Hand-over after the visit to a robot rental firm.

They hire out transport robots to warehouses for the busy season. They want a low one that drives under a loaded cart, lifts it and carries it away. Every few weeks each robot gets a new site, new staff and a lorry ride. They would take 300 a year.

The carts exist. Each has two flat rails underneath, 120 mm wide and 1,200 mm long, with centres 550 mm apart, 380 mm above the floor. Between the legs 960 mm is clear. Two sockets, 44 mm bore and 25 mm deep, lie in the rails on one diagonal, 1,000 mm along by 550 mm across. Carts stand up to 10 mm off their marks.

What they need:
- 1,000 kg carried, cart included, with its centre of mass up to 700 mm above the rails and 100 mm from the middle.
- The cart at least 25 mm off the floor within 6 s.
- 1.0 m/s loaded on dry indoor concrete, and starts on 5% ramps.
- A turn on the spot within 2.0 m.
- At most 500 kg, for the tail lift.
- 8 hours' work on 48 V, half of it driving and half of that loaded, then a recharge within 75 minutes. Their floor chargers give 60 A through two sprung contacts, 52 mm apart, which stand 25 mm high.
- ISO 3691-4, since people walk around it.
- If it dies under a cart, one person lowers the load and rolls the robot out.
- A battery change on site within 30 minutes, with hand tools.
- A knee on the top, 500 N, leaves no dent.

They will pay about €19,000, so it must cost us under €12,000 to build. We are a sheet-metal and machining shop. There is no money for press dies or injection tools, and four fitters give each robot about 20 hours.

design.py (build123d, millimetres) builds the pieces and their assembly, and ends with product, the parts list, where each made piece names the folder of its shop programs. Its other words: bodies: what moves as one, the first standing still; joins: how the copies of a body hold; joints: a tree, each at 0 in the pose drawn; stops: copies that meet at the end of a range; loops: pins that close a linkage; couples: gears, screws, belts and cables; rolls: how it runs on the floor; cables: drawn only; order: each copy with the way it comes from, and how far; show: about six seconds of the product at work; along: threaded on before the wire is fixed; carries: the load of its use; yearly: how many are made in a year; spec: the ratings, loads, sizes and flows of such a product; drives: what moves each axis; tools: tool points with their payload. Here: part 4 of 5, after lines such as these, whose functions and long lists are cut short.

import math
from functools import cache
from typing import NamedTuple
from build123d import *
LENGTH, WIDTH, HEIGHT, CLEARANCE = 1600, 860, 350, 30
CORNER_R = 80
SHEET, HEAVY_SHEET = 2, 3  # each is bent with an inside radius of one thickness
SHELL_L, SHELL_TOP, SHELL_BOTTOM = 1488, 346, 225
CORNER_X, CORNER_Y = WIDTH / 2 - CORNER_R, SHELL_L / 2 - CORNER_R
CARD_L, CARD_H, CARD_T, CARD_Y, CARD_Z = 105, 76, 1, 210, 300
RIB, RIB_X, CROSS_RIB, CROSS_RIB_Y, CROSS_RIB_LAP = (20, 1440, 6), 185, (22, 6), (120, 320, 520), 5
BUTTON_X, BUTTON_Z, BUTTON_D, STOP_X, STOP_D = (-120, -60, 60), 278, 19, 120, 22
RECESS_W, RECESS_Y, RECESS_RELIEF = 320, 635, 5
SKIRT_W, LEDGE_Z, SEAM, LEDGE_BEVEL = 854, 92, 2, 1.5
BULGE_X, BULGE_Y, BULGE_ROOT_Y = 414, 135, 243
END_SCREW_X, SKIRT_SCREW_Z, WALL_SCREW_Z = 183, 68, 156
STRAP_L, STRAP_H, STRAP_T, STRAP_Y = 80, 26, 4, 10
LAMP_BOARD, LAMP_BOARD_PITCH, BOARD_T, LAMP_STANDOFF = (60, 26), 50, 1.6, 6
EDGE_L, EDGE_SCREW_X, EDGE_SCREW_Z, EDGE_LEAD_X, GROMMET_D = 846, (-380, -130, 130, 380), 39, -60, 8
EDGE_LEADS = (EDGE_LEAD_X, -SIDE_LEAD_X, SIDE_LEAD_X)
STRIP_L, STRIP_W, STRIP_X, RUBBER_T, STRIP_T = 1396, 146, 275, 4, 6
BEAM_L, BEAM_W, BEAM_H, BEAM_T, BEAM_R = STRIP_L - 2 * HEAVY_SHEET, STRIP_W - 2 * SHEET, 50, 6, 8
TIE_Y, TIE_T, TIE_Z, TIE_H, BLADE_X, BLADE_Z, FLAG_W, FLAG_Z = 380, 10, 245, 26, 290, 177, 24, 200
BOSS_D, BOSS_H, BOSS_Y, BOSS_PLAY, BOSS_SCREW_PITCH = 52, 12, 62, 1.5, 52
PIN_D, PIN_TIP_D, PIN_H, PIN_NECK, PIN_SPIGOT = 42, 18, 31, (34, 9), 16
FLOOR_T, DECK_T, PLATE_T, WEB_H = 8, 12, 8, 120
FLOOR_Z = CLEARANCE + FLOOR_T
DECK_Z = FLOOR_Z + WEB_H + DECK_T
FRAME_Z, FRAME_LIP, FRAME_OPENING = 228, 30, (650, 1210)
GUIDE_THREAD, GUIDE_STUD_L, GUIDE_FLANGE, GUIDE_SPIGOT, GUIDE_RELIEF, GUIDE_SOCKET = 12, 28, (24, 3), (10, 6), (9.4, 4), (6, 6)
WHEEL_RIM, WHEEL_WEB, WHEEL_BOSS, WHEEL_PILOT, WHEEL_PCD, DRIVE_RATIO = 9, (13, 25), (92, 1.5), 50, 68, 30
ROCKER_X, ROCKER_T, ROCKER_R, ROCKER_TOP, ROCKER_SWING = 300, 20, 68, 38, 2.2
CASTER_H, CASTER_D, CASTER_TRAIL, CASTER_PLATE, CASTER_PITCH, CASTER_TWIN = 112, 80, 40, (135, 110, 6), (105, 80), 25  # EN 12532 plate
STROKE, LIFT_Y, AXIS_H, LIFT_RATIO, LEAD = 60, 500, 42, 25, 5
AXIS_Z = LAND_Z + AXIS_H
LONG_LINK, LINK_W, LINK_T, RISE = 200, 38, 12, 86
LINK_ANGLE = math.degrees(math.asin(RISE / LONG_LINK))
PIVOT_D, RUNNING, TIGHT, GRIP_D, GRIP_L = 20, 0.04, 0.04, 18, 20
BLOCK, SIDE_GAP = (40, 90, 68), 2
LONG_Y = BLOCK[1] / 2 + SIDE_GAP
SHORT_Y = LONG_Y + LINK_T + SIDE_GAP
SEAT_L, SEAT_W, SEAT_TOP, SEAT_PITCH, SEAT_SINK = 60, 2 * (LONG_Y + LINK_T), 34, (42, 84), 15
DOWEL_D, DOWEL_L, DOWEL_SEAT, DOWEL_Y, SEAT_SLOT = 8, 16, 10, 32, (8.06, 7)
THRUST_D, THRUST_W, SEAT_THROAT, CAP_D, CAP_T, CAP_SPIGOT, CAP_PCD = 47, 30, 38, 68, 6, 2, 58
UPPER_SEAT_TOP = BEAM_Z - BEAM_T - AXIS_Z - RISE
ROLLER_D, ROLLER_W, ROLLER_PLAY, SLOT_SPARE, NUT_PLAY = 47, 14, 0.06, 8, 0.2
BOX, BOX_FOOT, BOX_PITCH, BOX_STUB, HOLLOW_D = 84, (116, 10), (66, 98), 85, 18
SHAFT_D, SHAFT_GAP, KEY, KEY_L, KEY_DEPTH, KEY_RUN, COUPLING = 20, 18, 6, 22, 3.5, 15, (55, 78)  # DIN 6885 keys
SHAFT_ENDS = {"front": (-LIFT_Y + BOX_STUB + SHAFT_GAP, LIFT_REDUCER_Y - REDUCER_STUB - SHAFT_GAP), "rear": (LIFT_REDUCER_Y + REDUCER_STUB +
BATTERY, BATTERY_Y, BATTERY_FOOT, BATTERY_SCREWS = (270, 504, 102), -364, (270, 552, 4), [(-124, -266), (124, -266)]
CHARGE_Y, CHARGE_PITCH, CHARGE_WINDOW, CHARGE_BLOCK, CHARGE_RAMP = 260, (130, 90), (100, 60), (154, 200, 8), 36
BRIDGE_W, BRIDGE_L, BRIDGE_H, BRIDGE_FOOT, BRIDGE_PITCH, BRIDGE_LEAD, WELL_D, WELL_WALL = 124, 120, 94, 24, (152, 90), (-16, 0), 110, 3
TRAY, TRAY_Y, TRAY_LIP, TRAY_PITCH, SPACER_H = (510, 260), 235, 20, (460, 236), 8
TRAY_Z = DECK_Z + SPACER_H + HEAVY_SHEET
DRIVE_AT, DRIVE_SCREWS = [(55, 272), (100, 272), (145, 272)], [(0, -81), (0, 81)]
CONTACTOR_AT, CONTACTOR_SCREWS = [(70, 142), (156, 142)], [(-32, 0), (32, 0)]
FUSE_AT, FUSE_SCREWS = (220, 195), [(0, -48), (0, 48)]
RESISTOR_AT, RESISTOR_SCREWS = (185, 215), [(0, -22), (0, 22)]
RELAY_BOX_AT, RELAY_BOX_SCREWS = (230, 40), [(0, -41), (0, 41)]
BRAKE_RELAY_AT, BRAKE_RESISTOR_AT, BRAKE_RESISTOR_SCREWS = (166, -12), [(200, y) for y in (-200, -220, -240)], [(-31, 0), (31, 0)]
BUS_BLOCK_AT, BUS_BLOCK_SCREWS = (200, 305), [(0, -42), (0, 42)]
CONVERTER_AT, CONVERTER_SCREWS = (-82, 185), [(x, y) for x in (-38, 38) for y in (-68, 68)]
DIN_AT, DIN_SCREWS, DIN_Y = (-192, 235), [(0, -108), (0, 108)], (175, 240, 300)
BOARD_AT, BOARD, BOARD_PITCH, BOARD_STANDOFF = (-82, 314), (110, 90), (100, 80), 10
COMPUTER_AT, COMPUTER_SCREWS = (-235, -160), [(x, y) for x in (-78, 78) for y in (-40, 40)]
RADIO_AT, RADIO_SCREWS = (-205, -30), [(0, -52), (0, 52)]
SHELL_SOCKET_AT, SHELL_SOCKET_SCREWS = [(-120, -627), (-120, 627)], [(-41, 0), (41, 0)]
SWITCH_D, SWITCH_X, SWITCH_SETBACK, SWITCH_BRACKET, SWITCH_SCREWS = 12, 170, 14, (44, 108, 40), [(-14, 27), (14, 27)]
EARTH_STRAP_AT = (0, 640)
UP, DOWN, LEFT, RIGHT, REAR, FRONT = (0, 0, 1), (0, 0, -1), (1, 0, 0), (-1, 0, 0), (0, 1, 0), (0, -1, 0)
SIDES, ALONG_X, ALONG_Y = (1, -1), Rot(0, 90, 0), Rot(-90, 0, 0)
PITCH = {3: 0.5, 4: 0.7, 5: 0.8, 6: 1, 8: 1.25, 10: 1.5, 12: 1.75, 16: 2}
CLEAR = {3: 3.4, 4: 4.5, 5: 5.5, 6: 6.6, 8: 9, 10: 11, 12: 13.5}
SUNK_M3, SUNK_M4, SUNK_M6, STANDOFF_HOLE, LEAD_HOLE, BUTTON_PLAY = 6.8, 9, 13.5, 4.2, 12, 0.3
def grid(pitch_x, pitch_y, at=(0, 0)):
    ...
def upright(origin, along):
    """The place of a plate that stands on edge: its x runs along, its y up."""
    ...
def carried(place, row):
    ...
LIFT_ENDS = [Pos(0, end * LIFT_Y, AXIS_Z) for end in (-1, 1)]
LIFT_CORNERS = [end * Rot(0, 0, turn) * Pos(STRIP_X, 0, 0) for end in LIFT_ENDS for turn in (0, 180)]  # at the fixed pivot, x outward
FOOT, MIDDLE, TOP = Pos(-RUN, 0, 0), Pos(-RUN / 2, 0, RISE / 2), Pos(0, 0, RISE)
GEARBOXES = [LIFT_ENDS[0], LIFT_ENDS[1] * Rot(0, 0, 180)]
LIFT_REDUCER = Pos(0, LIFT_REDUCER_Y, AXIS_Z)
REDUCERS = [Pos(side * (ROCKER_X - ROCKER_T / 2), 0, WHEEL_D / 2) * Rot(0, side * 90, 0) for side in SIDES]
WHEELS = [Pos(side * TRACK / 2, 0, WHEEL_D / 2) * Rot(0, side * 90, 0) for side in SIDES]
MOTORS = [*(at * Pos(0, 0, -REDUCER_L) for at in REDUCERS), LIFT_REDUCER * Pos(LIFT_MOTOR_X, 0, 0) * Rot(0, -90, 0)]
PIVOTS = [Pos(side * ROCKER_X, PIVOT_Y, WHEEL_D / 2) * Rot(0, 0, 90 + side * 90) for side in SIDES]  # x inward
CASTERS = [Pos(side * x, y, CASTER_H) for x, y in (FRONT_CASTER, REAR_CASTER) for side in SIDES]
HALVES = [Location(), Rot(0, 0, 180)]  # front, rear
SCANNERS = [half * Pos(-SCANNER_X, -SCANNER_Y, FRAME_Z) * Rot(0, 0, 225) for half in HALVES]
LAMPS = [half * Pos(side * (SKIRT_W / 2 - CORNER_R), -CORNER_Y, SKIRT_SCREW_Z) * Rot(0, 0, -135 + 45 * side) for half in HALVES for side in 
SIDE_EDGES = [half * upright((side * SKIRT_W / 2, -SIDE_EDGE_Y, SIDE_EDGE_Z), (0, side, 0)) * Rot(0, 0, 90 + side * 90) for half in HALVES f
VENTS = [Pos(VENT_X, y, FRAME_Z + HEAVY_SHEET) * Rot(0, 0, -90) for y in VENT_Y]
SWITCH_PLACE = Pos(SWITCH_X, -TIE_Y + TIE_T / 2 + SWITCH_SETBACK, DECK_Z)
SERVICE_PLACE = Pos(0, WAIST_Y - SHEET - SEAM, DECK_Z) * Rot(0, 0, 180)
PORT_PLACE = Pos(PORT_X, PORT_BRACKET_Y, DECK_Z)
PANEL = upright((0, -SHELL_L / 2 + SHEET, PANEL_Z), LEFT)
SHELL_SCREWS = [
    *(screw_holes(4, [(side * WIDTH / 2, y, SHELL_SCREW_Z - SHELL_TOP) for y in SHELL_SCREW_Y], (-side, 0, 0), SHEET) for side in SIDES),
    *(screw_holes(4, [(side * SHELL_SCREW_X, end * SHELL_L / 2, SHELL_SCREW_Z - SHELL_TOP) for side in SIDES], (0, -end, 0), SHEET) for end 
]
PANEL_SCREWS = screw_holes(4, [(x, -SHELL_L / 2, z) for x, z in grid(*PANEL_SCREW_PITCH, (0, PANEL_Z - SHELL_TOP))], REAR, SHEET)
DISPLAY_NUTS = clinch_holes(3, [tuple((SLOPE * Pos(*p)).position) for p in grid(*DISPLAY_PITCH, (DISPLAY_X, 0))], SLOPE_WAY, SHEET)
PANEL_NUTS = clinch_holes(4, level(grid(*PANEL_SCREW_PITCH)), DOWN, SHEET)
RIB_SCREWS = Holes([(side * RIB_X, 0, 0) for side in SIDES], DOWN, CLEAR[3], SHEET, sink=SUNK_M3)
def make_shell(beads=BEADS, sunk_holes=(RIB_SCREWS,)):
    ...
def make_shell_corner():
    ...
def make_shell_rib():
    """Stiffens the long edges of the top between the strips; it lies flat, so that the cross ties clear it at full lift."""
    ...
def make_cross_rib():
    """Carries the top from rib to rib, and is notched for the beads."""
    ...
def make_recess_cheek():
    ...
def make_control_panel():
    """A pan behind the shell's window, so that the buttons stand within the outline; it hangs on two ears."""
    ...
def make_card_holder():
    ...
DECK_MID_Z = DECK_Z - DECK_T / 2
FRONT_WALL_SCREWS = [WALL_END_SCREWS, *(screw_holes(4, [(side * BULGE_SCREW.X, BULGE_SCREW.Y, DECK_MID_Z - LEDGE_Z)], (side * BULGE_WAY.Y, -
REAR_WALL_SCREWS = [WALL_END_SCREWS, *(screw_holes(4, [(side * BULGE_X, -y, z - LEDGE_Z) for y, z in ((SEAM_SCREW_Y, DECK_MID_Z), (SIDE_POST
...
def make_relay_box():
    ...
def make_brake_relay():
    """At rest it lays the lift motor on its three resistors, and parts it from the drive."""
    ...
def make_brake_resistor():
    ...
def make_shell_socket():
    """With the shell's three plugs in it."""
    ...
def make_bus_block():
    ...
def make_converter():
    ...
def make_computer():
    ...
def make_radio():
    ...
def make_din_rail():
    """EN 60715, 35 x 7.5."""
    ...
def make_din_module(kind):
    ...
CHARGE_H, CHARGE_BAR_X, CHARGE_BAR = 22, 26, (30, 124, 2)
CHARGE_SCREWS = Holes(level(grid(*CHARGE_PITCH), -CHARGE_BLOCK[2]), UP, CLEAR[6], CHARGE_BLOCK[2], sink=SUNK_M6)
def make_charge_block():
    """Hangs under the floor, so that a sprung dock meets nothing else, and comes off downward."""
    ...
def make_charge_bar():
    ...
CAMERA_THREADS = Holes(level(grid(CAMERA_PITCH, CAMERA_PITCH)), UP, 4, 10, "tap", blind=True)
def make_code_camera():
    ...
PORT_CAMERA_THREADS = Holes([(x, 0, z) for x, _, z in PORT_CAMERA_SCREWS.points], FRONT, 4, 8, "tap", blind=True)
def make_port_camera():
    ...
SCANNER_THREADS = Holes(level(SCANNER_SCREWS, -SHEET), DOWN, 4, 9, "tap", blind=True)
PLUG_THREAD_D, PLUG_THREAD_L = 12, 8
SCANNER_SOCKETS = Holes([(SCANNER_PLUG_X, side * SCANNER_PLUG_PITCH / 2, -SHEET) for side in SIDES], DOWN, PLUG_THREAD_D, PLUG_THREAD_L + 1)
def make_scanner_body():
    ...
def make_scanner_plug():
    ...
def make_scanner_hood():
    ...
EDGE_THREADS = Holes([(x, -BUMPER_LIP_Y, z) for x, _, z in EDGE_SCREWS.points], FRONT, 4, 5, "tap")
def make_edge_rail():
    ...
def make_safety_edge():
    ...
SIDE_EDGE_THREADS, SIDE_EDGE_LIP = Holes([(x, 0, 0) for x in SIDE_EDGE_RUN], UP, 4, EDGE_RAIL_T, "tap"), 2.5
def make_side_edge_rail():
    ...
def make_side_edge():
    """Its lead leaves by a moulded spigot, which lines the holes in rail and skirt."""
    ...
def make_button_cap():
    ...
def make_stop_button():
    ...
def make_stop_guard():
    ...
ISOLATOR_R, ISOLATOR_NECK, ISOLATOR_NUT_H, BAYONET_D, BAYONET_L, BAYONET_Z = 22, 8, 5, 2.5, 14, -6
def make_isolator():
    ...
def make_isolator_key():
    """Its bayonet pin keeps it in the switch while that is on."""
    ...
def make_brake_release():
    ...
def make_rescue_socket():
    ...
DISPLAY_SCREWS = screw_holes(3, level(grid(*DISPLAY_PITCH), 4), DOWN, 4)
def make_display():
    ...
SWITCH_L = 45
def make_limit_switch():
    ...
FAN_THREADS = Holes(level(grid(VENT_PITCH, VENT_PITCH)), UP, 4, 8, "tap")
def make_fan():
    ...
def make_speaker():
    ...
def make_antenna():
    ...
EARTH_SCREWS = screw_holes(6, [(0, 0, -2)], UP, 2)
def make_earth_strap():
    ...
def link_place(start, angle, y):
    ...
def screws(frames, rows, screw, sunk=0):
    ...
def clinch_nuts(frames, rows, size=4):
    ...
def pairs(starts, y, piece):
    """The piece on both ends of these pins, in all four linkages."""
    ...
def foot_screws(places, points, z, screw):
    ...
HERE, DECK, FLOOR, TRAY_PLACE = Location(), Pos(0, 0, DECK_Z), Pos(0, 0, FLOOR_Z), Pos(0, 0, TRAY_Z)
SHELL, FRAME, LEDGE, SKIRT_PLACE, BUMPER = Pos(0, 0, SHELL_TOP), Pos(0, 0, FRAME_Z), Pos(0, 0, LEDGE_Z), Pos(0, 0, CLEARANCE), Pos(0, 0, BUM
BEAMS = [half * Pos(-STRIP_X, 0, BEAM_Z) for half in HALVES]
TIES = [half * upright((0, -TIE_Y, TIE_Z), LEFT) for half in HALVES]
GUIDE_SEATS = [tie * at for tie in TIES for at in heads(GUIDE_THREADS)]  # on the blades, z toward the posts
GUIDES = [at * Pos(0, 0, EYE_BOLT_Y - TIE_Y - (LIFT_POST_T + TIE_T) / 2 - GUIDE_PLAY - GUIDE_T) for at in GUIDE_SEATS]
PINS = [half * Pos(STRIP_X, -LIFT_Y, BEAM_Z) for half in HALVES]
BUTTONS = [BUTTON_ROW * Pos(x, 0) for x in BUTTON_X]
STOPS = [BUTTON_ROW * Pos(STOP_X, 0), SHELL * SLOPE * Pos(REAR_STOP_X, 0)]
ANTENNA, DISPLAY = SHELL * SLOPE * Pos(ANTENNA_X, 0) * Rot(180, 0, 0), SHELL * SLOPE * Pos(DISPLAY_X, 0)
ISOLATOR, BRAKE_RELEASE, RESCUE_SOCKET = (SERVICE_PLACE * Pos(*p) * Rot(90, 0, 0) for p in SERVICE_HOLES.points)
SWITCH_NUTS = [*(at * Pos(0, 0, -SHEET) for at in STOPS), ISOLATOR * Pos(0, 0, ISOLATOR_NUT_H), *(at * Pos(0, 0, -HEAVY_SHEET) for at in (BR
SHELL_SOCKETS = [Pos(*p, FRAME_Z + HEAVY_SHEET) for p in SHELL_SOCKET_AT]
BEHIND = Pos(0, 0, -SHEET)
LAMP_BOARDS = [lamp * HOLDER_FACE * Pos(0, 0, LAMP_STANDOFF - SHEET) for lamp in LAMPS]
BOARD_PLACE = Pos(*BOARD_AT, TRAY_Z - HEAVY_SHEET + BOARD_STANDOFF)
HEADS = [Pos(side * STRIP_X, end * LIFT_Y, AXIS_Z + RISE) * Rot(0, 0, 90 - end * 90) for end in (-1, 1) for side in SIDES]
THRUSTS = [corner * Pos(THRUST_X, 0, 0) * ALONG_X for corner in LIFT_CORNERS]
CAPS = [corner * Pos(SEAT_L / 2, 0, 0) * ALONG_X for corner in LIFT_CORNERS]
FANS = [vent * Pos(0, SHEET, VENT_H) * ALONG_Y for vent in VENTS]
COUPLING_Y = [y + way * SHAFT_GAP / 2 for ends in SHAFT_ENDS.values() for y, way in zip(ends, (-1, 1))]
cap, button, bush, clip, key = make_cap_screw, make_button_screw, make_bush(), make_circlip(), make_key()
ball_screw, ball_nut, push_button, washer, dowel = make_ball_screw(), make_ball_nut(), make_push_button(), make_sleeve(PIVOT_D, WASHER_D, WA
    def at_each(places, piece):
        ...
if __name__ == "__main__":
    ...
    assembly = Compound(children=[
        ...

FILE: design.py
        *[at * Pos(0, 0, BARREL_L - 7) * make_sleeve(*TAPER_BEARING[:2], 7) for at in REDUCERS],  # Wheel seal
        *screws(REDUCERS, [REDUCER_SCREWS], cap(8, 25)),  # Reducer screw
        *at_each(WHEELS, make_wheel_hub()),  # Wheel hub
        *at_each(WHEELS, make_tyre()),  # Tyre
        *screws(WHEELS, [WHEEL_SCREWS], cap(8, 22)),  # Wheel screw
        *at_each(MOTORS, make_motor_stator()),  # Motor stator
        *at_each(MOTORS, make_motor_rotor()),  # Motor rotor
        *at_each(MOTORS, make_motor_brake()),  # Motor brake
        *at_each(MOTORS, make_motor_encoder()),  # Motor encoder
        *screws(MOTORS, [MOTOR_SCREWS], cap(6, 20)),  # Motor screw
        *screws(MOTORS, [HUB_SCREW], cap(4, 10)),  # Hub screw
        *at_each(CASTERS, make_caster_plate()),  # Caster plate
        *at_each(CASTERS, make_caster_fork()),  # Caster fork
        *at_each([at * CASTER_AXLE * Rot(0, side * 90, 0) * Pos(0, 0, CASTER_TWIN) for at in CASTERS for side in SIDES], make_caster_wheel()),  # Caster wheel
        *screws(CASTERS, [CASTER_SCREWS], cap(10, 16)),  # Caster screw

        LIFT_REDUCER * make_lift_reducer_case(),  # Lift reducer case-1
        LIFT_REDUCER * make_lift_reducer_input(),  # Lift reducer input-1
        LIFT_REDUCER * make_lift_reducer_output(),  # Lift reducer output-1
        Pos(0, sum(SHAFT_ENDS["front"]) / 2, AXIS_Z) * Rot(0, 0, 90) * make_front_shaft(),  # Front shaft-1
        Pos(0, sum(SHAFT_ENDS["rear"]) / 2, AXIS_Z) * Rot(0, 0, 90) * make_rear_shaft(),  # Rear shaft-1
        *[Pos(0, y + way * KEY_RUN, AXIS_Z + SHAFT_D / 2 - KEY_DEPTH) * Rot(0, 0, 90) * key for ends in SHAFT_ENDS.values() for y, way in zip(ends, SIDES)],  # Shaft key
        *at_each([Pos(0, y, AXIS_Z) for y in COUPLING_Y], make_coupling()),  # Coupling
        *at_each(GEARBOXES, make_bevel_case()),  # Bevel case
        *at_each(GEARBOXES, make_bevel_input()),  # Bevel input
        *at_each(GEARBOXES, make_bevel_output()),  # Bevel output
        *screws([*GEARBOXES, LIFT_REDUCER], [BOX_SCREWS], cap(8, 20)),  # Gearbox screw
        *at_each(LIFT_CORNERS[::2], ball_screw),  # Right-hand screw
        *at_each(LIFT_CORNERS[1::2], ball_screw),  # Left-hand screw
        *[at * FOOT * ball_nut for at in LIFT_CORNERS[::2]],  # Right-hand nut
        *[at * FOOT * ball_nut for at in LIFT_CORNERS[1::2]],  # Left-hand nut
        *[at * Pos(SCREW_KEY_X, 0, HOLLOW_D / 2 - KEY_DEPTH) * key for at in LIFT_CORNERS],  # Screw key
        *at_each([at * FOOT for at in LIFT_CORNERS], make_nut_block()),  # Nut block
        *screws([at * FOOT for at in LIFT_CORNERS], [NUT_SCREWS], cap(6, 20)),  # Nut screw
        *at_each(LIFT_CORNERS, make_lower_seat()),  # Lower seat
        *screws(LIFT_CORNERS, [SEAT_SCREWS], cap(8, 70), SEAT_SINK),  # Seat screw
        *screws([DECK], [DECK_DOWELS], dowel, DOWEL_SEAT),  # Seat dowel
        *at_each([at * Pos(0, 0, SEAT_TOP) for at in LIFT_CORNERS], make_rest_pad()),  # Rest pad
        *at_each([at * Pos(-SEAT_L / 2, 0, 0) * ALONG_X for at in LIFT_CORNERS], make_stop_sleeve()),  # Stop sleeve
        *at_each(THRUSTS, make_thrust_inner_ring()),  # Thrust inner ring
        *at_each(THRUSTS, make_thrust_outer_ring()),  # Thrust outer ring
        *at_each([at * Pos(0, 0, THRUST_W) for at in THRUSTS], make_lock_nut()),  # Lock nut
        *at_each(CAPS, make_bearing_cap()),  # Bearing cap
        *screws(CAPS, [CAP_SCREWS], cap(5, 16)),  # Cap screw
        *pairs([FOOT], BLOCK[1] / 2, make_foot_pin()),  # Foot pin
        *pairs([HERE], SEAT_W / 2, make_seat_pin()),  # Seat pin
        *at_each([at * MIDDLE * ALONG_Y for at in LIFT_CORNERS], make_middle_pin()),  # Middle pin
        *at_each([at * TOP * ALONG_Y for at in LIFT_CORNERS], make_top_pin()),  # Top pin
        *at_each([at * link_place(FOOT, LINK_ANGLE, side * (LONG_Y + LINK_T / 2)) for at in LIFT_CORNERS for side in SIDES], make_long_link()),  # Long link
        *at_each([at * link_place(MIDDLE, -LINK_ANGLE, side * (SHORT_Y + LINK_T / 2)) for at in LIFT_CORNERS for side in SIDES], make_short_link()),  # Short link
        *pairs([FOOT, TOP], LONG_Y, bush),  # Long link bush
        *pairs([HERE, MIDDLE], SHORT_Y, bush),  # Short link bush
        *pairs([FOOT], LONG_Y + LINK_T, washer),  # Roller shim
        *pairs([FOOT], SHORT_Y, make_sleeve(PIVOT_D, 28.6, ROLLER_W)),  # Roller inner ring
        *pairs([FOOT], SHORT_Y, make_sleeve(28.7, ROLLER_D, ROLLER_W)),  # Roller outer ring
        *pairs([TOP], LONG_Y + LINK_T, washer),  # Top washer
        *pairs([HERE], SHORT_Y + LINK_T, washer),  # Seat washer
        *pairs([MIDDLE], SHORT_Y + LINK_T, washer),  # Middle washer
        *pairs([FOOT], ROLLER_CLIP, clip),  # Roller clip
        *pairs([TOP], LONG_CLIP, clip),  # Top clip
        *pairs([HERE], SHORT_CLIP, clip),  # Seat clip
        *pairs([MIDDLE], SHORT_CLIP, clip),  # Middle clip
        *at_each([at * track for at in LIFT_CORNERS for track in TRACKS], make_roller_track()),  # Roller track
        *screws([at * track for at in LIFT_CORNERS for track in TRACKS], [TRACK_SCREWS], cap(6, 25)),  # Track screw
        *at_each(HEADS, make_seat_lug()),  # Seat lug
        *at_each([at * Pos(0, 0, UPPER_SEAT_TOP) for at in HEADS], make_seat_plate()),  # Seat plate
        *at_each([at * Pos(0, BOSS_Y, UPPER_SEAT_TOP) for at in HEADS], make_seat_boss()),  # Seat boss

        *at_each(BEAMS, make_load_beam()),  # Load beam
        *at_each([at * upright((0, end * (BEAM_L + HEAVY_SHEET) / 2, 0), LEFT) for at in BEAMS for end in SIDES], make_beam_cap()),  # Beam cap
        *at_each([at * upright((-(BEAM_W + SHEET) / 2, 0, 0), REAR) for at in BEAMS], make_outer_beam_skirt()),  # Outer beam skirt
        *at_each([at * upright(((BEAM_W + SHEET) / 2, 0, 0), REAR) for at in BEAMS], make_inner_beam_skirt()),  # Inner beam skirt
        *at_each(TIES, make_cross_tie()),  # Cross tie
        *at_each(GUIDES, make_guide_stud()),  # Guide stud
        *at_each(GUIDES, make_guide_pad()),  # Guide pad
        *at_each([at * Pos(0, 0, -TIE_T) * Rot(180, 0, 0) for at in GUIDE_SEATS], make_thin_nut()),  # Guide nut
        *screws(BEAMS, [BOSS_SCREWS], make_sunk_screw(20)),  # Beam screw
        *at_each(BEAMS, make_strip_plate()),  # Strip plate
        *screws(BEAMS, [STRIP_HOLES], make_sunk_screw(12)),  # Strip screw
        *at_each([at * Pos(0, 0, STRIP_T) for at in BEAMS], make_rubber_strip()),  # Rubber strip
        *at_each(PINS, make_locating_pin()),  # Locating pin
        *[at * Pos(0, 0, PIN_H - PIN_SINK[1]) * cap(8, 35) for at in PINS],  # Pin screw

        SHELL * make_shell(),  # Shell-1
        *at_each([Pos(x, y, SHELL_TOP) * Rot(0, 0, turn) for (x, y), turn in zip(grid(2 * CORNER_X, 2 * CORNER_Y), (0, 270, 90, 180))], make_shell_corner()),  # Shell corner
        *at_each([upright((side * (RECESS_W + SHEET) / 2, RECESS_Y - RECESS_RELIEF, SHELL_TOP), REAR) for side in SIDES], make_recess_cheek()),  # Recess cheek
        *at_each([SHELL * Pos(side * RIB_X, 0, -SHEET) for side in SIDES], make_shell_rib()),  # Shell rib
        *at_each([upright((0, end * y, SHELL_TOP - SHEET), LEFT) for end in SIDES for y in CROSS_RIB_Y], make_cross_rib()),  # Cross rib
        *screws([SHELL], [RIB_SCREWS], make_sunk_screw(6, 3)),  # Rib screw
        *screws([SHELL], SHELL_SCREWS, button(10)),  # Shell screw
        upright((-WIDTH / 2, CARD_Y, CARD_Z), FRONT) * make_card_holder(),  # Card holder-1
        PANEL * make_control_panel(),  # Control panel-1
        *clinch_nuts([PANEL], [PANEL_NUTS]),  # Panel clinch nut
        *screws([SHELL], [PANEL_SCREWS], button(8)),  # Panel screw
        BUTTONS[0] * push_button,  # Green button-1
        BUTTONS[1] * push_button,  # Yellow button-1
        BUTTONS[2] * push_button,  # Red button-1
        BUTTONS[0] * make_button_cap(),  # Green button cap-1
        BUTTONS[1] * make_button_cap(),  # Yellow button cap-1
        BUTTONS[2] * make_button_cap(),  # Red button cap-1
        *[at * BEHIND * make_panel_nut(BUTTON_D, 24, 3) for at in BUTTONS],  # Button nut
        *at_each(STOPS, make_stop_button()),  # Stop button
        *at_each(STOPS, make_stop_guard()),  # Stop guard
        ISOLATOR * make_isolator(),  # Isolator-1
        ISOLATOR * make_isolator_key(),  # Isolator key-1
        BRAKE_RELEASE * make_brake_release(),  # Brake release-1
        RESCUE_SOCKET * make_rescue_socket(),  # Rescue socket-1
        *at_each(SWITCH_NUTS, make_panel_nut(STOP_D, 27, ISOLATOR_NUT_H)),  # Switch nut
        SERVICE_PLACE * make_service_panel(),  # Service panel-1
        *screws([SERVICE_PLACE], [SERVICE_PANEL_SCREWS], cap(5, 12)),  # Service panel screw
        *at_each(SHELL_SOCKETS, make_shell_socket()),  # Shell socket
        *foot_screws(SHELL_SOCKET_AT, SHELL_SOCKET_SCREWS, FRAME_Z + HEAVY_SHEET + FOOT_T, cap(4, 6)),  # Socket screw
        DISPLAY * make_display(),  # Display-1
        *clinch_nuts([SHELL], [DISPLAY_NUTS], 3),  # Display clinch nut
        *screws([DISPLAY], [DISPLAY_SCREWS], cap(3, 8)),  # Display screw

        LEDGE * make_front_wall(),  # Front wall-1
        HALVES[1] * LEDGE * make_rear_wall(),  # Rear wall-1
        LEDGE * make_front_ledge(),  # Front ledge-1
        HALVES[1] * LEDGE * make_rear_ledge(),  # Rear ledge-1
        SKIRT_PLACE * make_front_skirt(),  # Front skirt-1
        HALVES[1] * SKIRT_PLACE * make_rear_skirt(),  # Rear skirt-1
        *clinch_nuts([half * SKIRT_PLACE for half in HALVES], SKIRT_NUTS),  # Skirt clinch nut
        *at_each([upright((side * (x - STRAP_T / 2), STRAP_Y, z), REAR) for x, z in ((SKIRT_W / 2 - HEAVY_SHEET, SKIRT_SCREW_Z), (BULGE_X - SHEET, DECK_MID_Z)) for side in SIDES], make_joint_strap()),  # Joint strap
        *screws([LEDGE], FRONT_WALL_SCREWS, button(8)) + screws([SKIRT_PLACE], FRONT_SKIRT_SCREWS, button(8)),  # Front cover screw
        *screws([HALVES[1] * LEDGE], REAR_WALL_SCREWS, button(8)) + screws([HALVES[1] * SKIRT_PLACE], REAR_SKIRT_SCREWS, button(8)),  # Rear cover screw
        *at_each([half * BUMPER for half in HALVES], make_bumper_tray()),  # Bumper tray
        *screws([half * BUMPER for half in HALVES], CHEEK_SCREWS, button(8)),  # Bumper screw
        *at_each([half * BUMPER for half in HALVES], make_edge_rail()),  # Edge rail
        *at_each([half * BUMPER for half in HALVES], make_safety_edge()),  # Safety edge
        *screws([half * BUMPER for half in HALVES], [EDGE_SCREWS], button(8)),  # Edge screw
        *at_each(SIDE_EDGES, make_side_edge_rail()),  # Side edge rail
        *at_each(SIDE_EDGES, make_side_edge()),  # Side edge
        *screws([half * SKIRT_PLACE for half in HALVES], SIDE_EDGE_SCREWS, make_sunk_screw(8, 4)),  # Side edge screw
        *at_each([half * Pos(x, -SHELL_L / 2, EDGE_SCREW_Z) * ALONG_Y for half in HALVES for x in EDGE_LEADS], make_grommet()),  # Grommet
        *at_each(LAMPS, make_lamp_lens()),  # Lamp lens
        *at_each(LAMPS, make_lamp_holder()),  # Lamp holder
        *clinch_nuts(LAMPS, HOLDER_NUTS),  # Lamp clinch nut
        *screws(LAMPS, lamp_screws(CORNER_R, HEAVY_SHEET), button(12)),  # Lamp screw
        *[at * Pos(*p, -LAMP_STANDOFF) * make_sleeve(3, STANDOFF_HOLE, LAMP_STANDOFF) for at in LAMP_BOARDS for p in LAMP_BOARD_SCREWS],  # Lamp standoff
        *at_each(LAMP_BOARDS, make_lamp_board()),  # Lamp board
        *[at * Pos(*p, BOARD_T) * cap(3, 6) for at in LAMP_BOARDS for p in LAMP_BOARD_SCREWS],  # Lamp board screw
        *at_each(SCANNERS, make_scanner_bracket()),  # Scanner bracket
        *clinch_nuts([FRAME], [SCANNER_NUTS]),  # Scanner clinch nut

        *at_each([FRAME * Pos(*p) for p in FRAME_DOWELS.points], make_scanner_dowel()),  # Scanner dowel
        *at_each(SCANNERS, make_scanner_body()),  # Scanner body
        *at_each(SCANNERS, make_scanner_hood()),  # Scanner hood
        *screws(SCANNERS, [SCANNER_SOCKETS], make_scanner_plug()),  # Scanner plug
        *screws(SCANNERS, [SCANNER_BRACKET_SCREWS], cap(4, 8)),  # Scanner bracket screw
        *screws(SCANNERS, [SCANNER_BODY_SCREWS], cap(4, 8)),  # Scanner screw

        Pos(0, BATTERY_Y, FLOOR_Z) * make_battery(),  # Battery-1
        *foot_screws([(0, BATTERY_Y)], BATTERY_SCREWS, FLOOR_Z + BATTERY_FOOT[2], cap(8, 12)),  # Battery screw
        Pos(0, CHARGE_Y, CLEARANCE) * make_charge_block(),  # Charge block-1
        *at_each([Pos(side * CHARGE_BAR_X, CHARGE_Y, CLEARANCE) for side in SIDES], make_charge_bar()),  # Charge bar
        *screws([Pos(0, CHARGE_Y, CLEARANCE)], [CHARGE_SCREWS], make_sunk_screw(16)),  # Charge block screw
        TRAY_PLACE * make_electrical_tray(),  # Electrical tray-1
        *clinch_nuts([TRAY_PLACE], [TRAY_NUTS]),  # Tray clinch nut
        *[DECK * Pos(*p) * make_sleeve(CLEAR[6], 14, SPACER_H) for p in TRAY_SCREWS.points],  # Tray spacer
        *screws([TRAY_PLACE], [TRAY_SCREWS], cap(6, 20)),  # Tray screw
        *at_each([Pos(*p, TRAY_Z) for p in DRIVE_AT], make_servo_drive()),  # Servo drive
        *at_each([Pos(*p, TRAY_Z) for p in CONTACTOR_AT], make_contactor()),  # Contactor
        Pos(*FUSE_AT, TRAY_Z) * make_fuse(),  # Main fuse-1
        Pos(*RESISTOR_AT, TRAY_Z) * make_resistor(),  # Precharge resistor-1
        Pos(*BUS_BLOCK_AT, TRAY_Z) * make_bus_block(),  # Bus block-1
        Pos(*CONVERTER_AT, TRAY_Z) * make_converter(),  # Converter-1
        *[screw for pattern in TRAY_PATTERNS[:-1] for screw in foot_screws(*pattern, TRAY_Z + FOOT_T, cap(4, 8))],  # Device screw
        Pos(*DIN_AT, TRAY_Z) * make_din_rail(),  # DIN rail-1
        *foot_screws([DIN_AT], DIN_SCREWS, TRAY_Z + 1, cap(4, 6)),  # Rail screw
        Pos(DIN_AT[0], DIN_Y[0], TRAY_Z) * make_din_module("safety"),  # Safety controller-1
        Pos(DIN_AT[0], DIN_Y[1], TRAY_Z) * make_din_module("switch"),  # Ethernet switch-1
        Pos(DIN_AT[0], DIN_Y[2], TRAY_Z) * make_din_module("terminals"),  # Terminal block-1
        BOARD_PLACE * make_control_board(),  # Control board-1
        *[BOARD_PLACE * Pos(*p, -BOARD_STANDOFF) * make_sleeve(3, STANDOFF_HOLE, BOARD_STANDOFF) for p in grid(*BOARD_PITCH)],  # Board standoff
        *[BOARD_PLACE * Pos(*p, BOARD_T) * cap(3, 6) for p in grid(*BOARD_PITCH)],  # Board screw
        Pos(*COMPUTER_AT, DECK_Z) * make_computer(),  # Computer-1
        Pos(*RADIO_AT, DECK_Z) * make_radio(),  # Radio-1
        *foot_screws([COMPUTER_AT], COMPUTER_SCREWS, DECK_Z + FOOT_T, cap(4, 10)) + foot_screws([RADIO_AT], RADIO_SCREWS, DECK_Z + FOOT_T, cap(4, 10)),  # Computer screw
        Pos(*RELAY_BOX_AT, DECK_Z) * make_relay_box(),  # Relay box-1
        *foot_screws([RELAY_BOX_AT], RELAY_BOX_SCREWS, DECK_Z + FOOT_T, cap(4, 10)),  # Relay box screw
        Pos(*BRAKE_RELAY_AT, DECK_Z) * make_brake_relay(),  # Brake relay-1
        *at_each([Pos(*p, DECK_Z) for p in BRAKE_RESISTOR_AT], make_brake_resistor()),  # Brake resistor
        *foot_screws([BRAKE_RELAY_AT], RELAY_BOX_SCREWS, DECK_Z + FOOT_T, cap(4, 10)) + foot_screws(BRAKE_RESISTOR_AT, BRAKE_RESISTOR_SCREWS, DECK_Z + FOOT_T, cap(4, 10)),  # Brake screw
        ANTENNA * make_antenna(),  # Antenna-1
        ANTENNA * Pos(0, 0, SHEET + 4) * make_panel_nut(LEAD_HOLE, 17, 4),  # Antenna nut-1
        *at_each([Pos(0, 0, DECK_Z - DECK_T) * Rot(180, 0, 0), DECK * Pos(0, 0, BRIDGE_H)], make_code_camera()),  # Code camera
        *screws([DECK], [FLOOR_CAMERA_SCREWS], cap(4, 20)),  # Floor camera screw
        DECK * make_camera_bridge(),  # Camera bridge-1
        DECK * Pos(0, 0, BRIDGE_H) * make_camera_well(),  # Camera well-1
        *screws([DECK], [TOP_CAMERA_SCREWS], cap(4, 10)),  # Top camera screw
        *screws([DECK], [BRIDGE_SCREWS], cap(5, 12)),  # Bridge screw
        PORT_PLACE * make_port_bracket(),  # Port bracket-1
        PORT_PLACE * make_port_camera(),  # Obstacle camera-1
        *screws([PORT_PLACE], [PORT_CAMERA_SCREWS, PORT_BRACKET_SCREWS], cap(4, 8)),  # Port screw
        SWITCH_PLACE * make_switch_bracket(),  # Switch bracket-1
        *screws([SWITCH_PLACE], [SWITCH_BRACKET_SCREWS], cap(5, 12)),  # Switch bracket screw
        *at_each([SWITCH_PLACE * Pos(*p) * ALONG_Y for p in SWITCH_SEATS], make_limit_switch()),  # Limit switch
        *[SWITCH_PLACE * Pos(*p) * ALONG_Y * Pos(0, 0, z) * make_panel_nut(SWITCH_D, 17, 4) for z in (HEAVY_SHEET + 4, 0) for p in SWITCH_SEATS],  # Limit switch nut
        *at_each(VENTS, make_vent_bracket()),  # Vent bracket
        *screws(VENTS, [VENT_BRACKET_SCREWS], cap(3, 5)),  # Vent bracket screw
        FANS[0] * make_speaker(),  # Speaker-1
        FANS[1] * make_fan(),  # Fan-1
        *screws(VENTS, [FAN_SCREWS], cap(4, 8)),  # Fan screw
        Pos(*EARTH_STRAP_AT, CLEARANCE) * make_earth_strap(),  # Earth strap-1
        *screws([Pos(*EARTH_STRAP_AT, CLEARANCE)], [EARTH_SCREWS], cap(6, 10)),  # Earth strap screw
    ])


# ==== The product

BLACK, TURQUOISE, GREY, ZINC, STEEL = "#1c1c1e paint", "#3fe2b6 paint", "#55595e paint", "zinc steel", "blackened steel"
S235, S355, DC01, C45 = "mild steel S235", "structural steel S355", "steel DC01", "steel C45"
MADE = {
    (S355, BLACK): ["Floor plate", "Deck plate", "Side rail", "Bulkhead", "Battery bar", "Pivot gusset", "Side stay", "End post", "Side post", "Caster pad", "Pad web", "Rocker", "Rocker hub", "Cross tie", "Strip plate", "Seat gusset", "Gutter prop", "Rocker pad"],
    (S355, ZINC): ["Lifting post", "Long link", "Short link", "Seat plate", "Seat lug", "Seat boss"],
    (S235, BLACK): ["Upper frame", "Load beam", "Beam cap", "Front ledge", "Rear ledge", "Front skirt", "Rear skirt", "Joint strap", "Bumper tray", "Service panel"],
    (S235, ZINC): ["Keeper plate", "Switch bracket", "Shell rib", "Cross rib"],
    (DC01, BLACK): ["Front wall", "Rear wall", "Scanner bracket", "Lamp holder", "Port bracket", "Vent bracket", "Camera bridge", "Outer beam skirt", "Inner beam skirt"],
    (DC01, TURQUOISE): ["Shell", "Recess cheek"],
    (S235, TURQUOISE): ["Shell corner"],
    (C45, STEEL): ["Clevis", "Nut block", "Lower seat", "Bearing cap", "Guide stud"],
    (C45, "steel"): ["Rocker pin", "Foot pin", "Seat pin", "Middle pin", "Top pin", "Front shaft", "Rear shaft"],
    ("alloy steel 42CrMo4", "chrome"): ["Locating pin"],
    ("wear steel 450 HB", STEEL): ["Roller track"],
    ("cast iron", GREY): ["Wheel hub"],
    ("TPU", "#b8452a plastic"): ["Tyre", "Rest pad"],
    ("acetal (POM)", "white plastic"): ["Guide pad", "Stop sleeve"],
    ("rubber NBR", "#303032 rubber"): ["Rubber strip"],
    ("aluminium 5052-H32", "#141414 paint"): ["Control panel"],
    ("galvanised steel DX51D", ZINC): ["Electrical tray", "Cable shelf", "Gutter"],
    ("acrylic", "white plastic"): ["Card holder"],
    ("acrylic", "#77777a plastic"): ["Lamp lens"],
    ("PVC", "#2a2a2c plastic"): ["Camera well"],
    ("FR4", "#1d6b3a plastic"): ["Control board", "Lamp board"],
}
# Screws of the running gear, the lift and the lifting posts go in with medium thread-locker.
STANDARD = {
    "ISO4762 M3x5": ["Vent bracket screw"], "ISO4762 M3x6": ["Lamp board screw", "Board screw"], "ISO4762 M3x8": ["Display screw"],
    "ISO4762 M4x6": ["Rail screw", "Socket screw"], "ISO4762 M4x8": ["Scanner bracket screw", "Scanner screw", "Shelf screw", "Device screw", "Port screw", "Fan screw"],
    "ISO4762 M4x10": ["Computer screw", "Relay box screw", "Brake screw", "Top camera screw", "Hub screw"], "ISO4762 M4x20": ["Floor camera screw"],
    "ISO4762 M5x12": ["Keeper screw", "Bridge screw", "Switch bracket screw", "Service panel screw"], "ISO4762 M5x16": ["Cap screw"],
    "ISO4762 M6x10": ["Earth strap screw"], "ISO4762 M6x12": ["Frame screw"], "ISO4762 M6x20": ["Motor screw", "Nut screw", "Tray screw"], "ISO4762 M6x25": ["Track screw"],
    "ISO4762 M8x12": ["Battery screw"], "ISO4762 M8x20": ["Gearbox screw"], "ISO4762 M8x22": ["Wheel screw"], "ISO4762 M8x25": ["Clevis screw", "Reducer screw"], "ISO4762 M8x35": ["Pin screw"], "ISO4762 M8x70": ["Seat screw"],
    "ISO4762 M10x16": ["Caster screw"], "ISO4762 M12x30": ["Post foot screw"], "ISO4762 M12x120": ["Post screw"], "ISO4035 M12": ["Guide nut"],
    "ISO7380 M4x8": ["Bumper screw", "Panel screw", "Front cover screw", "Rear cover screw", "Edge screw"], "ISO7380 M4x10": ["Shell screw"], "ISO7380 M4x12": ["Lamp screw"], "ISO7380 M5x10": ["Gutter screw"],
    "ISO10642 M3x6": ["Rib screw"], "ISO10642 M4x8": ["Side edge screw"], "ISO10642 M6x12": ["Strip screw"], "ISO10642 M6x16": ["Charge block screw"], "ISO10642 M6x20": ["Beam screw"],
    "CLINCH M3": ["Display clinch nut"], "CLINCH M4": [f"{where} clinch nut" for where in ("Panel", "Frame", "Skirt", "Lamp", "Scanner", "Tray")],
    "STANDOFF M3x6": ["Lamp standoff"], "STANDOFF M3x10": ["Board standoff"], "BEARING 6204": ["Roller inner ring", "Roller outer ring"],
}


def bought(name, finish, grams=None, material="steel", threads=(), **more):
    return {"bought": name, "finish": finish, "material": material, **({"grams": grams} if grams else {}), **({"threads": list(threads)} if threads else {}), **more}


def tapped(row):
    return [{"male": False, "d": row.d, "pitch": row.pitch, "from": list(p), "to": list(Vector(p) + Vector(row.along) * row.depth)} for p in row.points]


def thread(male, d, pitch, start, end, along=UP):
    return [{"male": male, "d": d, "pitch": pitch, "from": list(Vector(along) * start), "to": list(Vector(along) * end)}]


MOTOR = "servo motor 48 V 750 W 3000 rpm 2.4 N m, 80 mm flange, with 24 V brake 4 N m, multi-turn absolute safety encoder and flying leads"
WHEEL_REDUCER = "planetary wheel reducer 30:1, 200 N m peak, 8 kN radial, with taper-roller bearings and lip seal"
RIGHT_ANGLE = "right-angle bevel-planetary reducer 25:1, 70 N m, through shaft 20"
BEVEL = "spiral bevel gearbox 1:1, 40 N m, 80 peak, hollow output 18, keyways in line"
CASTER, THRUST = "twin-wheel swivel caster 80 mm, polyurethane, 600 kg", "angular-contact bearing pair 20 x 47 x 30, sealed, 20TAC47 DB"
BUSH, CLIP, KEY_NAME = "flanged PTFE-lined wrapped bush 20 x 23 x 11.5", "circlip DIN 471 20", "parallel key DIN 6885 A 6 x 6 x 22"
SCANNER, EDGE, CHARGER = "safety laser scanner 270 deg with switched fields, 24 V 4 W, two M12 sockets", "switching edge 24 x 22 x 846 on its rail, 8k2, with leads for two side edges", "ramped floor charging contact plate 48 V 60 A"
BALL_SCREWS = {hand: f"ball screw 25 x 5 x 310, {hand.lower()}, with wipers, keyway timed to the thread" for hand in ("Right-hand", "Left-hand")}
SIDE_EDGE_NAME = "switching edge 15 x 22 x 656 on its rail, looped through, with four-core lead at the back"
MASTER_SWITCH = "battery isolator switch 48 V 100 A, 22 mm neck, with removable key"
ALUMINIUM, PLASTIC = "aluminium", "ABS"
BOUGHT = {
    "Motor stator": bought(MOTOR, "#202226 paint", 1900, ALUMINIUM), "Motor rotor": bought(MOTOR, "steel", 850), "Motor brake": bought(MOTOR, "#34363a paint", 650), "Motor encoder": bought(MOTOR, "#8e1f1a plastic", 180, PLASTIC),
    "Wheel reducer case": bought(WHEEL_REDUCER, STEEL, 2900, threads=tapped(REDUCER_MOTOR_THREADS)), "Wheel reducer sun": bought(WHEEL_REDUCER, "steel", 200, threads=tapped(carried(WHEEL_INPUT, HUB_THREAD))),
    "Wheel reducer output": bought(WHEEL_REDUCER, "steel", 2000, threads=tapped(OUTPUT_THREADS)), "Wheel bearing": bought(WHEEL_REDUCER, "steel", 370), "Wheel seal": bought(WHEEL_REDUCER, "black plastic", 30),
    "Lift reducer case": bought(RIGHT_ANGLE, "#2d5a9a paint", 3000, ALUMINIUM, tapped(LIFT_MOTOR_THREADS)), "Lift reducer input": bought(RIGHT_ANGLE, "steel", 450, threads=tapped(carried(LIFT_INPUT, HUB_THREAD))), "Lift reducer output": bought(RIGHT_ANGLE, "steel", 550),
    "Bevel case": bought(BEVEL, "#2d5a9a paint", 1900, ALUMINIUM), "Bevel input": bought(BEVEL, "steel", 320), "Bevel output": bought(BEVEL, "steel", 430),
    **{f"{hand} screw": bought(name, "steel", threads=thread(True, 20, 1, THRUST_X + THRUST_W, THRUST_X + THRUST_W + 8, LEFT)) for hand, name in BALL_SCREWS.items()},
    **{f"{hand} nut": bought(name, "steel") for hand, name in BALL_SCREWS.items()},
    "Thrust inner ring": bought(THRUST, "steel", 80), "Thrust outer ring": bought(THRUST, "steel", 190), "Lock nut": bought("lock nut KM4 M20 x 1, self-locking", STEEL, threads=thread(False, 20, 1, 0, 6)),
    "Coupling": bought("jaw coupling 55 x 78 with keyed clamp hubs, bore 20, 60 N m, 120 peak", ALUMINIUM, 380, ALUMINIUM), "Shaft key": bought(KEY_NAME, "steel"), "Screw key": bought(KEY_NAME, "steel"),
    **{name: bought(BUSH, "bronze", material="bronze") for name in ("Rocker bush", "Long link bush", "Short link bush")},
    **{name: bought(CLIP, STEEL, material="spring steel", flexible=True) for name in ("Roller clip", "Top clip", "Seat clip", "Middle clip")},
    **{f"{where} dowel": bought("grooved pin ISO 8745 8 x 16", "steel") for where in ("Seat", "Post", "Clevis")}, "Scanner dowel": bought("grooved pin ISO 8745 4 x 6", "steel"),
    **{name: bought("support washer DIN 988 20 x 28 x 2", "steel") for name in ("Roller shim", "Top washer", "Seat washer", "Middle washer")},
    "Rocker buffer": bought("rubber buffer 20 x 15 with M6 x 10 stud", "black rubber", 12, "rubber", thread(True, 6, 1, 0, 10)),
    "Nose buffer": bought("rubber buffer 40 x 25 with M8 x 10 stud", "black rubber", 60, "rubber", thread(True, 8, 1.25, 0, 10)),
    "Gutter tape": bought("self-adhesive rubber tape 10 x 3", "black rubber", material="rubber EPDM"),
    "Caster plate": bought(CASTER, ZINC), "Caster fork": bought(CASTER, ZINC), "Caster wheel": bought(CASTER, "#58585a plastic", 550, "polyurethane"),
    "Battery": bought("lithium iron phosphate battery 48 V 50 Ah, 100 A, with 125 A fuse, protection board, shunt, thermistors and plug", "#27406e paint", 25000),
    "Servo drive": bought("servo drive 48 V 20 A, 60 A peak, CANopen, safe torque off, 24 V logic and brake supply, limit and hard-wired brake release inputs", "#3a3d42 paint", 650, ALUMINIUM),
    "Contactor": bought("DC contactor 100 A with mirror contact and terminal boots, coil 24 V", "black plastic", 350, PLASTIC), "Main fuse": bought("fuse 100 A 80 V DC in its holder", "#b02a22 plastic", 140, PLASTIC),
    "Bus block": bought("two-pole distribution block 48 V 125 A, with a 40 A fuse for each drive", "#8a8d90 plastic", 200, PLASTIC),
    "Relay box": bought("sealed relay and fuse box 48 V, with a 10 A fuse, and a 2 A fuse behind a relay with 24 V coil", "black plastic", 180, PLASTIC),
    "Brake relay": bought("three-pole changeover relay 48 V 30 A, 60 A peak, with mirror contact and terminals, coil 24 V", "black plastic", 220, PLASTIC),
    "Brake resistor": bought("braking resistor 1 ohm 50 W in an aluminium case", "brass", 35, ALUMINIUM),
    "Precharge resistor": bought("precharge resistor 47 ohm 25 W", "brass", 25, ALUMINIUM), "Converter": bought("isolated DC converter 48 V to 24 V 240 W", ALUMINIUM, 600, ALUMINIUM),
    "DIN rail": bought("top-hat rail EN 60715 35 x 7.5 x 230", ZINC), "Safety controller": bought("safety controller 24 V 5 W, two-channel, with speed monitor, monitored reset and Ethernet", "#e8c21a plastic", 380, PLASTIC),
    "Ethernet switch": bought("Ethernet switch 8 ports with PoE, 24 V 12 W", "#2f4f7f plastic", 220, PLASTIC), "Terminal block": bought("fused distribution terminals 24 V 10 A", "#9a9da0 plastic", 180, PLASTIC),
    "Computer": bought("fanless navigation computer with inertial sensor 24 V 25 W", "#4a4d52 paint", 1100, ALUMINIUM), "Radio": bought("WiFi client 24 V 5 W", "#c8cacc paint", 220, ALUMINIUM),
    "Antenna": bought("puck antenna 2.4 and 5 GHz with M12 stud", "black plastic", 45, PLASTIC, thread(True, LEAD_HOLE, 1, 0, 12)),
    **{name: bought("panel nut M12 x 1", ZINC, threads=thread(False, 12, 1, 0, -4)) for name in ("Antenna nut", "Limit switch nut")},
    "Code camera": bought("code-reading camera with ring light, PoE 4 W", "#1e1e20 paint", 260, ALUMINIUM, tapped(CAMERA_THREADS)),
    "Obstacle camera": bought("depth camera USB 5 V 3 W", "#0c0c0e plastic", 70, PLASTIC, tapped(PORT_CAMERA_THREADS)),
    "Scanner body": bought(SCANNER, "#0f55a0 paint", 150, ALUMINIUM, tapped(SCANNER_THREADS) + [{**socket_thread, "pitch": 1} for socket_thread in tapped(SCANNER_SOCKETS)]), "Scanner hood": bought(SCANNER, "#08080a plastic", 30, "PC"),
    "Scanner plug": bought("moulded M12 plug, keyed, 30 V 2 A", "black plastic", 12, "PA6", thread(True, PLUG_THREAD_D, 1, 0, -PLUG_THREAD_L)),
    "Edge rail": bought(EDGE, ALUMINIUM, 150, ALUMINIUM, tapped(EDGE_THREADS)), "Safety edge": bought(EDGE, "#161617 rubber", 300, "rubber EPDM"),
    "Side edge rail": bought(SIDE_EDGE_NAME, ALUMINIUM, 80, ALUMINIUM, tapped(SIDE_EDGE_THREADS)), "Side edge": bought(SIDE_EDGE_NAME, "#161617 rubber", 170, "rubber EPDM"),
    "Charge block": bought(CHARGER, "black plastic", material="PA6"), "Charge bar": bought(CHARGER, "copper", material="copper"),
    **{f"{colour} button": bought(f"ring-lit push button 19 mm 24 V, {colour.lower()}", f"{tint} plastic", 20, "PC", thread(True, BUTTON_D, 1, 0, -16)) for colour, tint in (("Green", "#58c04a"), ("Yellow", "#e2dc4e"), ("Red", "#d2524a"))},
    **{f"{colour} button cap": bought(f"ring-lit push button 19 mm 24 V, {colour.lower()}", "stainless steel", 4) for colour in ("Green", "Yellow", "Red")},
    "Button nut": bought("panel nut M19 x 1", ZINC, threads=thread(False, BUTTON_D, 1, 0, -3)), "Switch nut": bought("panel nut M22 x 1", ZINC, threads=thread(False, STOP_D, 1, 0, -5)),
    "Stop button": bought("emergency stop button 22 mm, two break contacts, twist release", "#9c1428 plastic", 45, "PA6", thread(True, STOP_D, 1, 0, -14)), "Stop guard": bought("guard collar for a 22 mm stop button", "#e3b81c plastic", 20, "PA6"),
    "Isolator": bought(MASTER_SWITCH, "black plastic", 120, "PA6", thread(True, STOP_D, 1, -HEAVY_SHEET, ISOLATOR_NECK)), "Isolator key": bought(MASTER_SWITCH, "#b02a22 plastic", 8, "PA6"),
    "Brake release": bought("three-position key switch 22 mm, 24 V 3 A, spring return from one side", "black plastic", 60, "PA6", thread(True, STOP_D, 1, 0, -14)),
    "Rescue socket": bought("keyed panel socket 22 mm, 24 V 10 A, with cap", "black plastic", 30, "PA6", thread(True, STOP_D, 1, 0, -14)),
    "Shell socket": bought("passive distribution box 30 V 4 A with three plugs, M12 or coaxial", "black plastic", 110, "PA6"),
    "Display": bought("touch display 4.3 inch 24 V 3 W", "#101012 plastic", 180, PLASTIC),
    "Limit switch": bought("inductive proximity switch M12, 24 V, 4 mm range, with NO and NC outputs", "nickel", 25, "brass", thread(True, 12, 1, 2 - SWITCH_SETBACK, SWITCH_L - SWITCH_SETBACK)),
    "Fan": bought("fan 60 x 25, 24 V 2 W", "black plastic", 60, PLASTIC, tapped(FAN_THREADS)), "Speaker": bought("voice alarm speaker 60 mm 24 V 3 W", "black plastic", 90, PLASTIC, tapped(FAN_THREADS)),
    "Grommet": bought("rubber grommet 4.4 x 8 for 3 mm sheet", "black rubber", 1, "rubber"),
    "Tray spacer": bought("spacer sleeve 6.6 x 14 x 8", ZINC), "Earth strap": bought("antistatic drag strap 24 x 2", "black rubber", 8, "rubber"),
}
OUTSIDE_SCREWS = ["Shell screw", "Rib screw", "Panel screw", "Front cover screw", "Rear cover screw", "Bumper screw", "Lamp screw", "Beam screw", "Strip screw", "Pin screw"]
PIECES = {
    **{name: {"folder": name.lower().replace(" ", "_"), "material": material, "finish": finish} for (material, finish), names in MADE.items() for name in names},
    **{name: {"bought": size, **({"finish": STEEL} if name in OUTSIDE_SCREWS else {})} for size, names in STANDARD.items() for name in names},
    **BOUGHT,
}
PIECES["Cross tie"]["threads"], PIECES["Guide stud"]["threads"] = tapped(GUIDE_THREADS), thread(True, GUIDE_THREAD, PITCH[GUIDE_THREAD], -GUIDE_STUD_L, GUIDE_NECK)


def of(i, *kinds):
    """The copies in the i-th of several like sub-assemblies; a kind is a name, or a name and its count in each."""
    counted = [(kind, 1) if isinstance(kind, str) else kind for kind in kinds]
    return [f"{name}-{i * count + k + 1}" for name, count in counted for k in range(count)]


def every(*kinds):
    return of(0, *kinds)


def handed(i, part):
    return f"{('Right-hand', 'Left-hand')[i % 2]} {part}-{i // 2 + 1}"


def point(place):
    return list(place.position)


def joined(how, firsts, seconds):
    """Each of firsts to its share of seconds."""
    return [[firsts[k * len(firsts) // len(seconds)], second, how] for k, second in enumerate(seconds)]


SIDE_NAMES, END_NAMES = ("left", "right"), ("front", "rear")
CORNER_NAMES = [f"{end} {side}" for end in END_NAMES for side in SIDE_NAMES]
MOTOR_FIXED, REDUCER_FIXED = ("Motor stator", "Motor brake", "Motor encoder"), ("Wheel reducer case", ("Wheel bearing", 2), "Wheel seal")
bodies, joints, loops, couples, stops, drives = {"chassis": ["Floor plate-1"]}, [], [], [], [], []


def joint(name, kind, on, copies, at, axis, **more):
    bodies[name] = copies
    joints.append({"name": name, "type": kind, "on": on, "moves": name, "at": at, "axis": list(axis), **more})


for i, side in enumerate(SIDE_NAMES):
    riding = of(i, "Rocker", "Rocker hub", ("Rocker bush", 2), "Rocker pad", "Caster plate", ("Caster screw", 4), *REDUCER_FIXED, ("Reducer screw", 8), *MOTOR_FIXED, ("Motor screw", 4))
    joint(f"{side} rocker", "hinge", "chassis", riding, point(PIVOTS[i]), LEFT, range=[-ROCKER_SWING, ROCKER_SWING], holds_by="load")  # nothing holds it: the floor under its two wheels sets it
    joint(f"{side} wheel", "hinge", f"{side} rocker", of(i, "Tyre", "Wheel hub", ("Wheel screw", 8), "Wheel reducer output"), point(WHEELS[i]), LEFT)
    joint(f"{side} rotor", "hinge", f"{side} rocker", of(i, "Motor rotor", "Wheel reducer sun", "Hub screw"), point(MOTORS[i]), LEFT)
    couples.append({"follows": f"{side} rotor", "drive": f"{side} wheel", "ratio": DRIVE_RATIO, "between": of(i, "Wheel reducer sun", "Wheel reducer output"), "unit": True})
    stops += [{"joint": f"{side} rocker", "at": way * ROCKER_SWING, "between": of(i, *pair)} for way, pair in zip(SIDES, (("Rocker", "Rocker buffer"), ("Rocker pad", "Nose buffer")))]
    drives.append({"joint": f"{side} wheel", "by": of(i, "Motor stator", "Motor rotor"), "rated": 64, "peak": 190, "speed": 573, "brake": True})  # 2.4 N m x 30 x 0.9; 1 m/s

for i, corner in enumerate(CORNER_NAMES):
    joint(f"{corner} swivel", "hinge", f"{SIDE_NAMES[i]} rocker" if i < 2 else "chassis", of(i, "Caster fork"), point(CASTERS[i]), UP)
    joint(f"{corner} caster", "hinge", f"{corner} swivel", of(i, ("Caster wheel", 2)), point(CASTERS[i] * CASTER_AXLE), LEFT)  # each twin turns by itself

PLATFORM = every(
    ("Load beam", 2), ("Beam cap", 4), ("Outer beam skirt", 2), ("Inner beam skirt", 2), ("Cross tie", 2), ("Guide stud", 4), ("Guide pad", 4), ("Guide nut", 4), ("Beam screw", 16),
    ("Strip plate", 2), ("Strip screw", 2 * len(STRIP_SCREWS)), ("Rubber strip", 2), ("Locating pin", 2), ("Pin screw", 2), ("Seat plate", 4), ("Seat lug", 4), ("Seat boss", 4), ("Top pin", 4), ("Top washer", 8), ("Top clip", 8),
)
joint("lift", "slide", "chassis", PLATFORM, [0, 0, HEIGHT], UP, range=[0, STROKE])  # the absolute encoder ends the stroke; past each end come a limit switch, and then the rest pads or the stop sleeves
for i, (corner, place) in enumerate(zip(CORNER_NAMES, LIFT_CORNERS)):
    block = [handed(i, "nut"), *of(i, "Nut block", ("Nut screw", 6), ("Foot pin", 2), ("Roller shim", 2), ("Roller inner ring", 2), ("Roller clip", 2))]
    joint(f"{corner} nut", "slide", "chassis", block, point(place * FOOT), (SIDES[i % 2], 0, 0))
    joint(f"{corner} rollers", "hinge", f"{corner} nut", of(i, ("Roller outer ring", 2)), point(place * FOOT), REAR)  # each roller turns by itself
    joint(f"{corner} long links", "hinge", "lift", of(i, ("Long link", 2), ("Long link bush", 4), "Middle pin", ("Middle washer", 2), ("Middle clip", 2)), point(place * TOP), REAR)
    joint(f"{corner} short links", "hinge", "chassis", of(i, ("Short link", 2), ("Short link bush", 4)), point(place), REAR)
    loops.append({"between": [f"{corner} long links", f"{corner} short links"], "at": point(place * MIDDLE), "axis": list(REAR)})
    loops.append({"between": [f"{corner} long links", f"{corner} nut"], "at": point(place * FOOT), "axis": list(REAR)})
for i, end in enumerate(END_NAMES):
    turning = of(i, "Bevel output", "Right-hand screw", "Left-hand screw", ("Screw key", 2), ("Thrust inner ring", 2), ("Lock nut", 2))
    joint(f"{end} screws", "hinge", "chassis", turning, point(LIFT_ENDS[i]), RIGHT)
joint("line shaft", "hinge", "chassis", every("Lift reducer output", "Front shaft", "Rear shaft", ("Shaft key", 4), ("Coupling", 4), ("Bevel input", 2)), point(LIFT_REDUCER), REAR)
joint("lift rotor", "hinge", "chassis", ["Motor rotor-3", "Lift reducer input-1", "Hub screw-3"], point(MOTORS[2]), LEFT)
couples += [
    {"follows": "front screws", "drive": "front left nut", "ratio": 360 / LEAD, "between": [handed(0, "screw"), handed(0, "nut")], "unit": True},
    {"follows": "line shaft", "drive": "front screws", "ratio": 1, "between": ["Bevel input-1", "Bevel output-1"], "unit": True},
    {"follows": "rear screws", "drive": "line shaft", "ratio": 1, "between": ["Bevel output-2", "Bevel input-2"], "unit": True},
    *({"follows": f"{CORNER_NAMES[i]} nut", "drive": f"{END_NAMES[i // 2]} screws", "ratio": LEAD / 360, "between": [handed(i, "nut"), handed(i, "screw")], "unit": True} for i in (1, 2, 3)),
    {"follows": "lift rotor", "drive": "line shaft", "ratio": LIFT_RATIO, "between": ["Lift reducer input-1", "Lift reducer output-1"], "unit": True},
]
drives.append({"joint": "lift", "by": ["Motor stator-3", "Motor rotor-3"], "rated": 22000, "peak": 35000, "speed": 14, "brake": True})  # at the lowest link angle; the drive holds the peak to the reducer's 70 N m

WEBS = every(("Side rail", 2), ("Bulkhead", 2), ("Pivot gusset", 2), ("Seat gusset", 4), ("Side stay", 2), ("End post", 4))
joins = [
    # MIG fillet welds, and plug welds over the tabs
    *joined("weld", ["Floor plate-1"], WEBS),
    *[[rail, other, "weld"] for i, rail in enumerate(every(("Side rail", 2))) for other in every("Battery bar", ("Bulkhead", 2)) + of(i, "Pivot gusset", ("Seat gusset", 2), "Side stay")],
    *joined("weld", ["Deck plate-1"], WEBS + every(("Side post", 2), ("Gutter prop", 4), ("Pad web", 4))),
    *joined("weld", every(("Caster pad", 2)), every(("Pad web", 4))),
    *joined("weld", every(("Rocker", 2)), every(("Rocker hub", 2))), *joined("weld", every(("Rocker", 2)), every(("Rocker pad", 2))),
    *[[rib, cross_rib, "weld"] for rib in every(("Shell rib", 2)) for cross_rib in every(("Cross rib", 6))],
    *[[beam, tie, "weld"] for beam in every(("Load beam", 2)) for tie in every(("Cross tie", 2))], *joined("weld", every(("Load beam", 2)), every(("Beam cap", 4))),
    *[weld for skirt_name in ("Outer beam skirt", "Inner beam skirt") for weld in joined("weld", every(("Load beam", 2)), every((skirt_name, 2)))],  # stitched, in the groove along the beam's bend
    *joined("weld", every(("Seat plate", 4)), every(("Seat lug", 4))), *joined("weld", every(("Seat plate", 4)), every(("Seat boss", 4))),
    # TIG welds, ground flush where they show
    *joined("weld", ["Shell-1"], every(("Shell corner", 4), ("Recess cheek", 2))),
    *[[f"{end} ledge-1", f"{end} {part}-1", "weld"] for end in ("Front", "Rear") for part in ("wall", "skirt")],
    *joined("weld", ["Front skirt-1", "Front wall-1"], every(("Joint strap", 4))),
    # Bushes, pins and self-clinching fasteners; the pins go in with retaining compound
    *joined("press", every(("Rocker hub", 2)), every(("Rocker bush", 4))),
    *[[f"{link}-{2 * i + k % 2 + 1}", f"{link} bush-{4 * i + k + 1}", "press"] for link in ("Long link", "Short link") for i in range(4) for k in range(4)],
    *joined("press", every(("Nut block", 4)), every(("Foot pin", 8))), *joined("press", every(("Lower seat", 4)), every(("Seat pin", 8))), *joined("press", every(("Lower seat", 4)), every(("Stop sleeve", 4))),
    *joined("press", ["Deck plate-1"], every(("Seat dowel", 8), ("Post dowel", 8))), *joined("press", every(("Clevis", 2)), every(("Clevis dowel", 4))),
    *joined("press", every(("Guide stud", 4)), every(("Guide pad", 4))), *joined("press", ["Control panel-1"], every(("Panel clinch nut", 4))),
    *joined("press", ["Electrical tray-1"], every(("Board standoff", 4), ("Tray clinch nut", len(TRAY_NUTS.points)))),
    *joined("press", every(("Lamp holder", 4)), every(("Lamp standoff", 8))), *joined("press", every(("Lamp holder", 4)), every(("Lamp clinch nut", 8))),
    *joined("press", ["Upper frame-1"], every(("Frame clinch nut", 10), ("Scanner clinch nut", 4), ("Scanner dowel", 4))), *joined("press", ["Front skirt-1", "Rear skirt-1"], every(("Skirt clinch nut", 8))),
    *joined("press", ["Shell-1"], every(("Display clinch nut", 4))),
    # Clamp hubs, rail clips, the tread and adhesive
    *joined("clamp", every(("Wheel reducer sun", 2), "Lift reducer input"), every(("Motor rotor", 3))),
    *joined("clamp", every(("Coupling", 4)), ["Bevel input-1", "Front shaft-1", "Front shaft-1", "Lift reducer output-1", "Lift reducer output-1", "Rear shaft-1", "Rear shaft-1", "Bevel input-2"]),
    *joined("snap", ["DIN rail-1"], every("Safety controller", "Ethernet switch", "Terminal block")),
    *joined("overmould", every(("Tyre", 2)), every(("Wheel hub", 2))),
    *joined("glue", every(("Strip plate", 2)), every(("Rubber strip", 2))), *joined("glue", ["Shell-1"], every(("Shell rib", 2), ("Cross rib", 6), "Card holder")), ["Camera bridge-1", "Camera well-1", "glue"],
    *joined("glue", every(("Lower seat", 4)), every(("Rest pad", 4))), *joined("glue", every(("Gutter", 2)), every(("Gutter tape", 2))),
]


def put(copies, way=None, travel=60, **more):
    return {"put": copies, **({"from": [round(v, 4) for v in way], "travel": travel} if way else {}), **more}


def group(name, steps, way, travel, **more):
    return [{"group": name, "steps": steps}, put(["@" + name], way, travel, **more)]


def back(way):
    return tuple(-v for v in way)
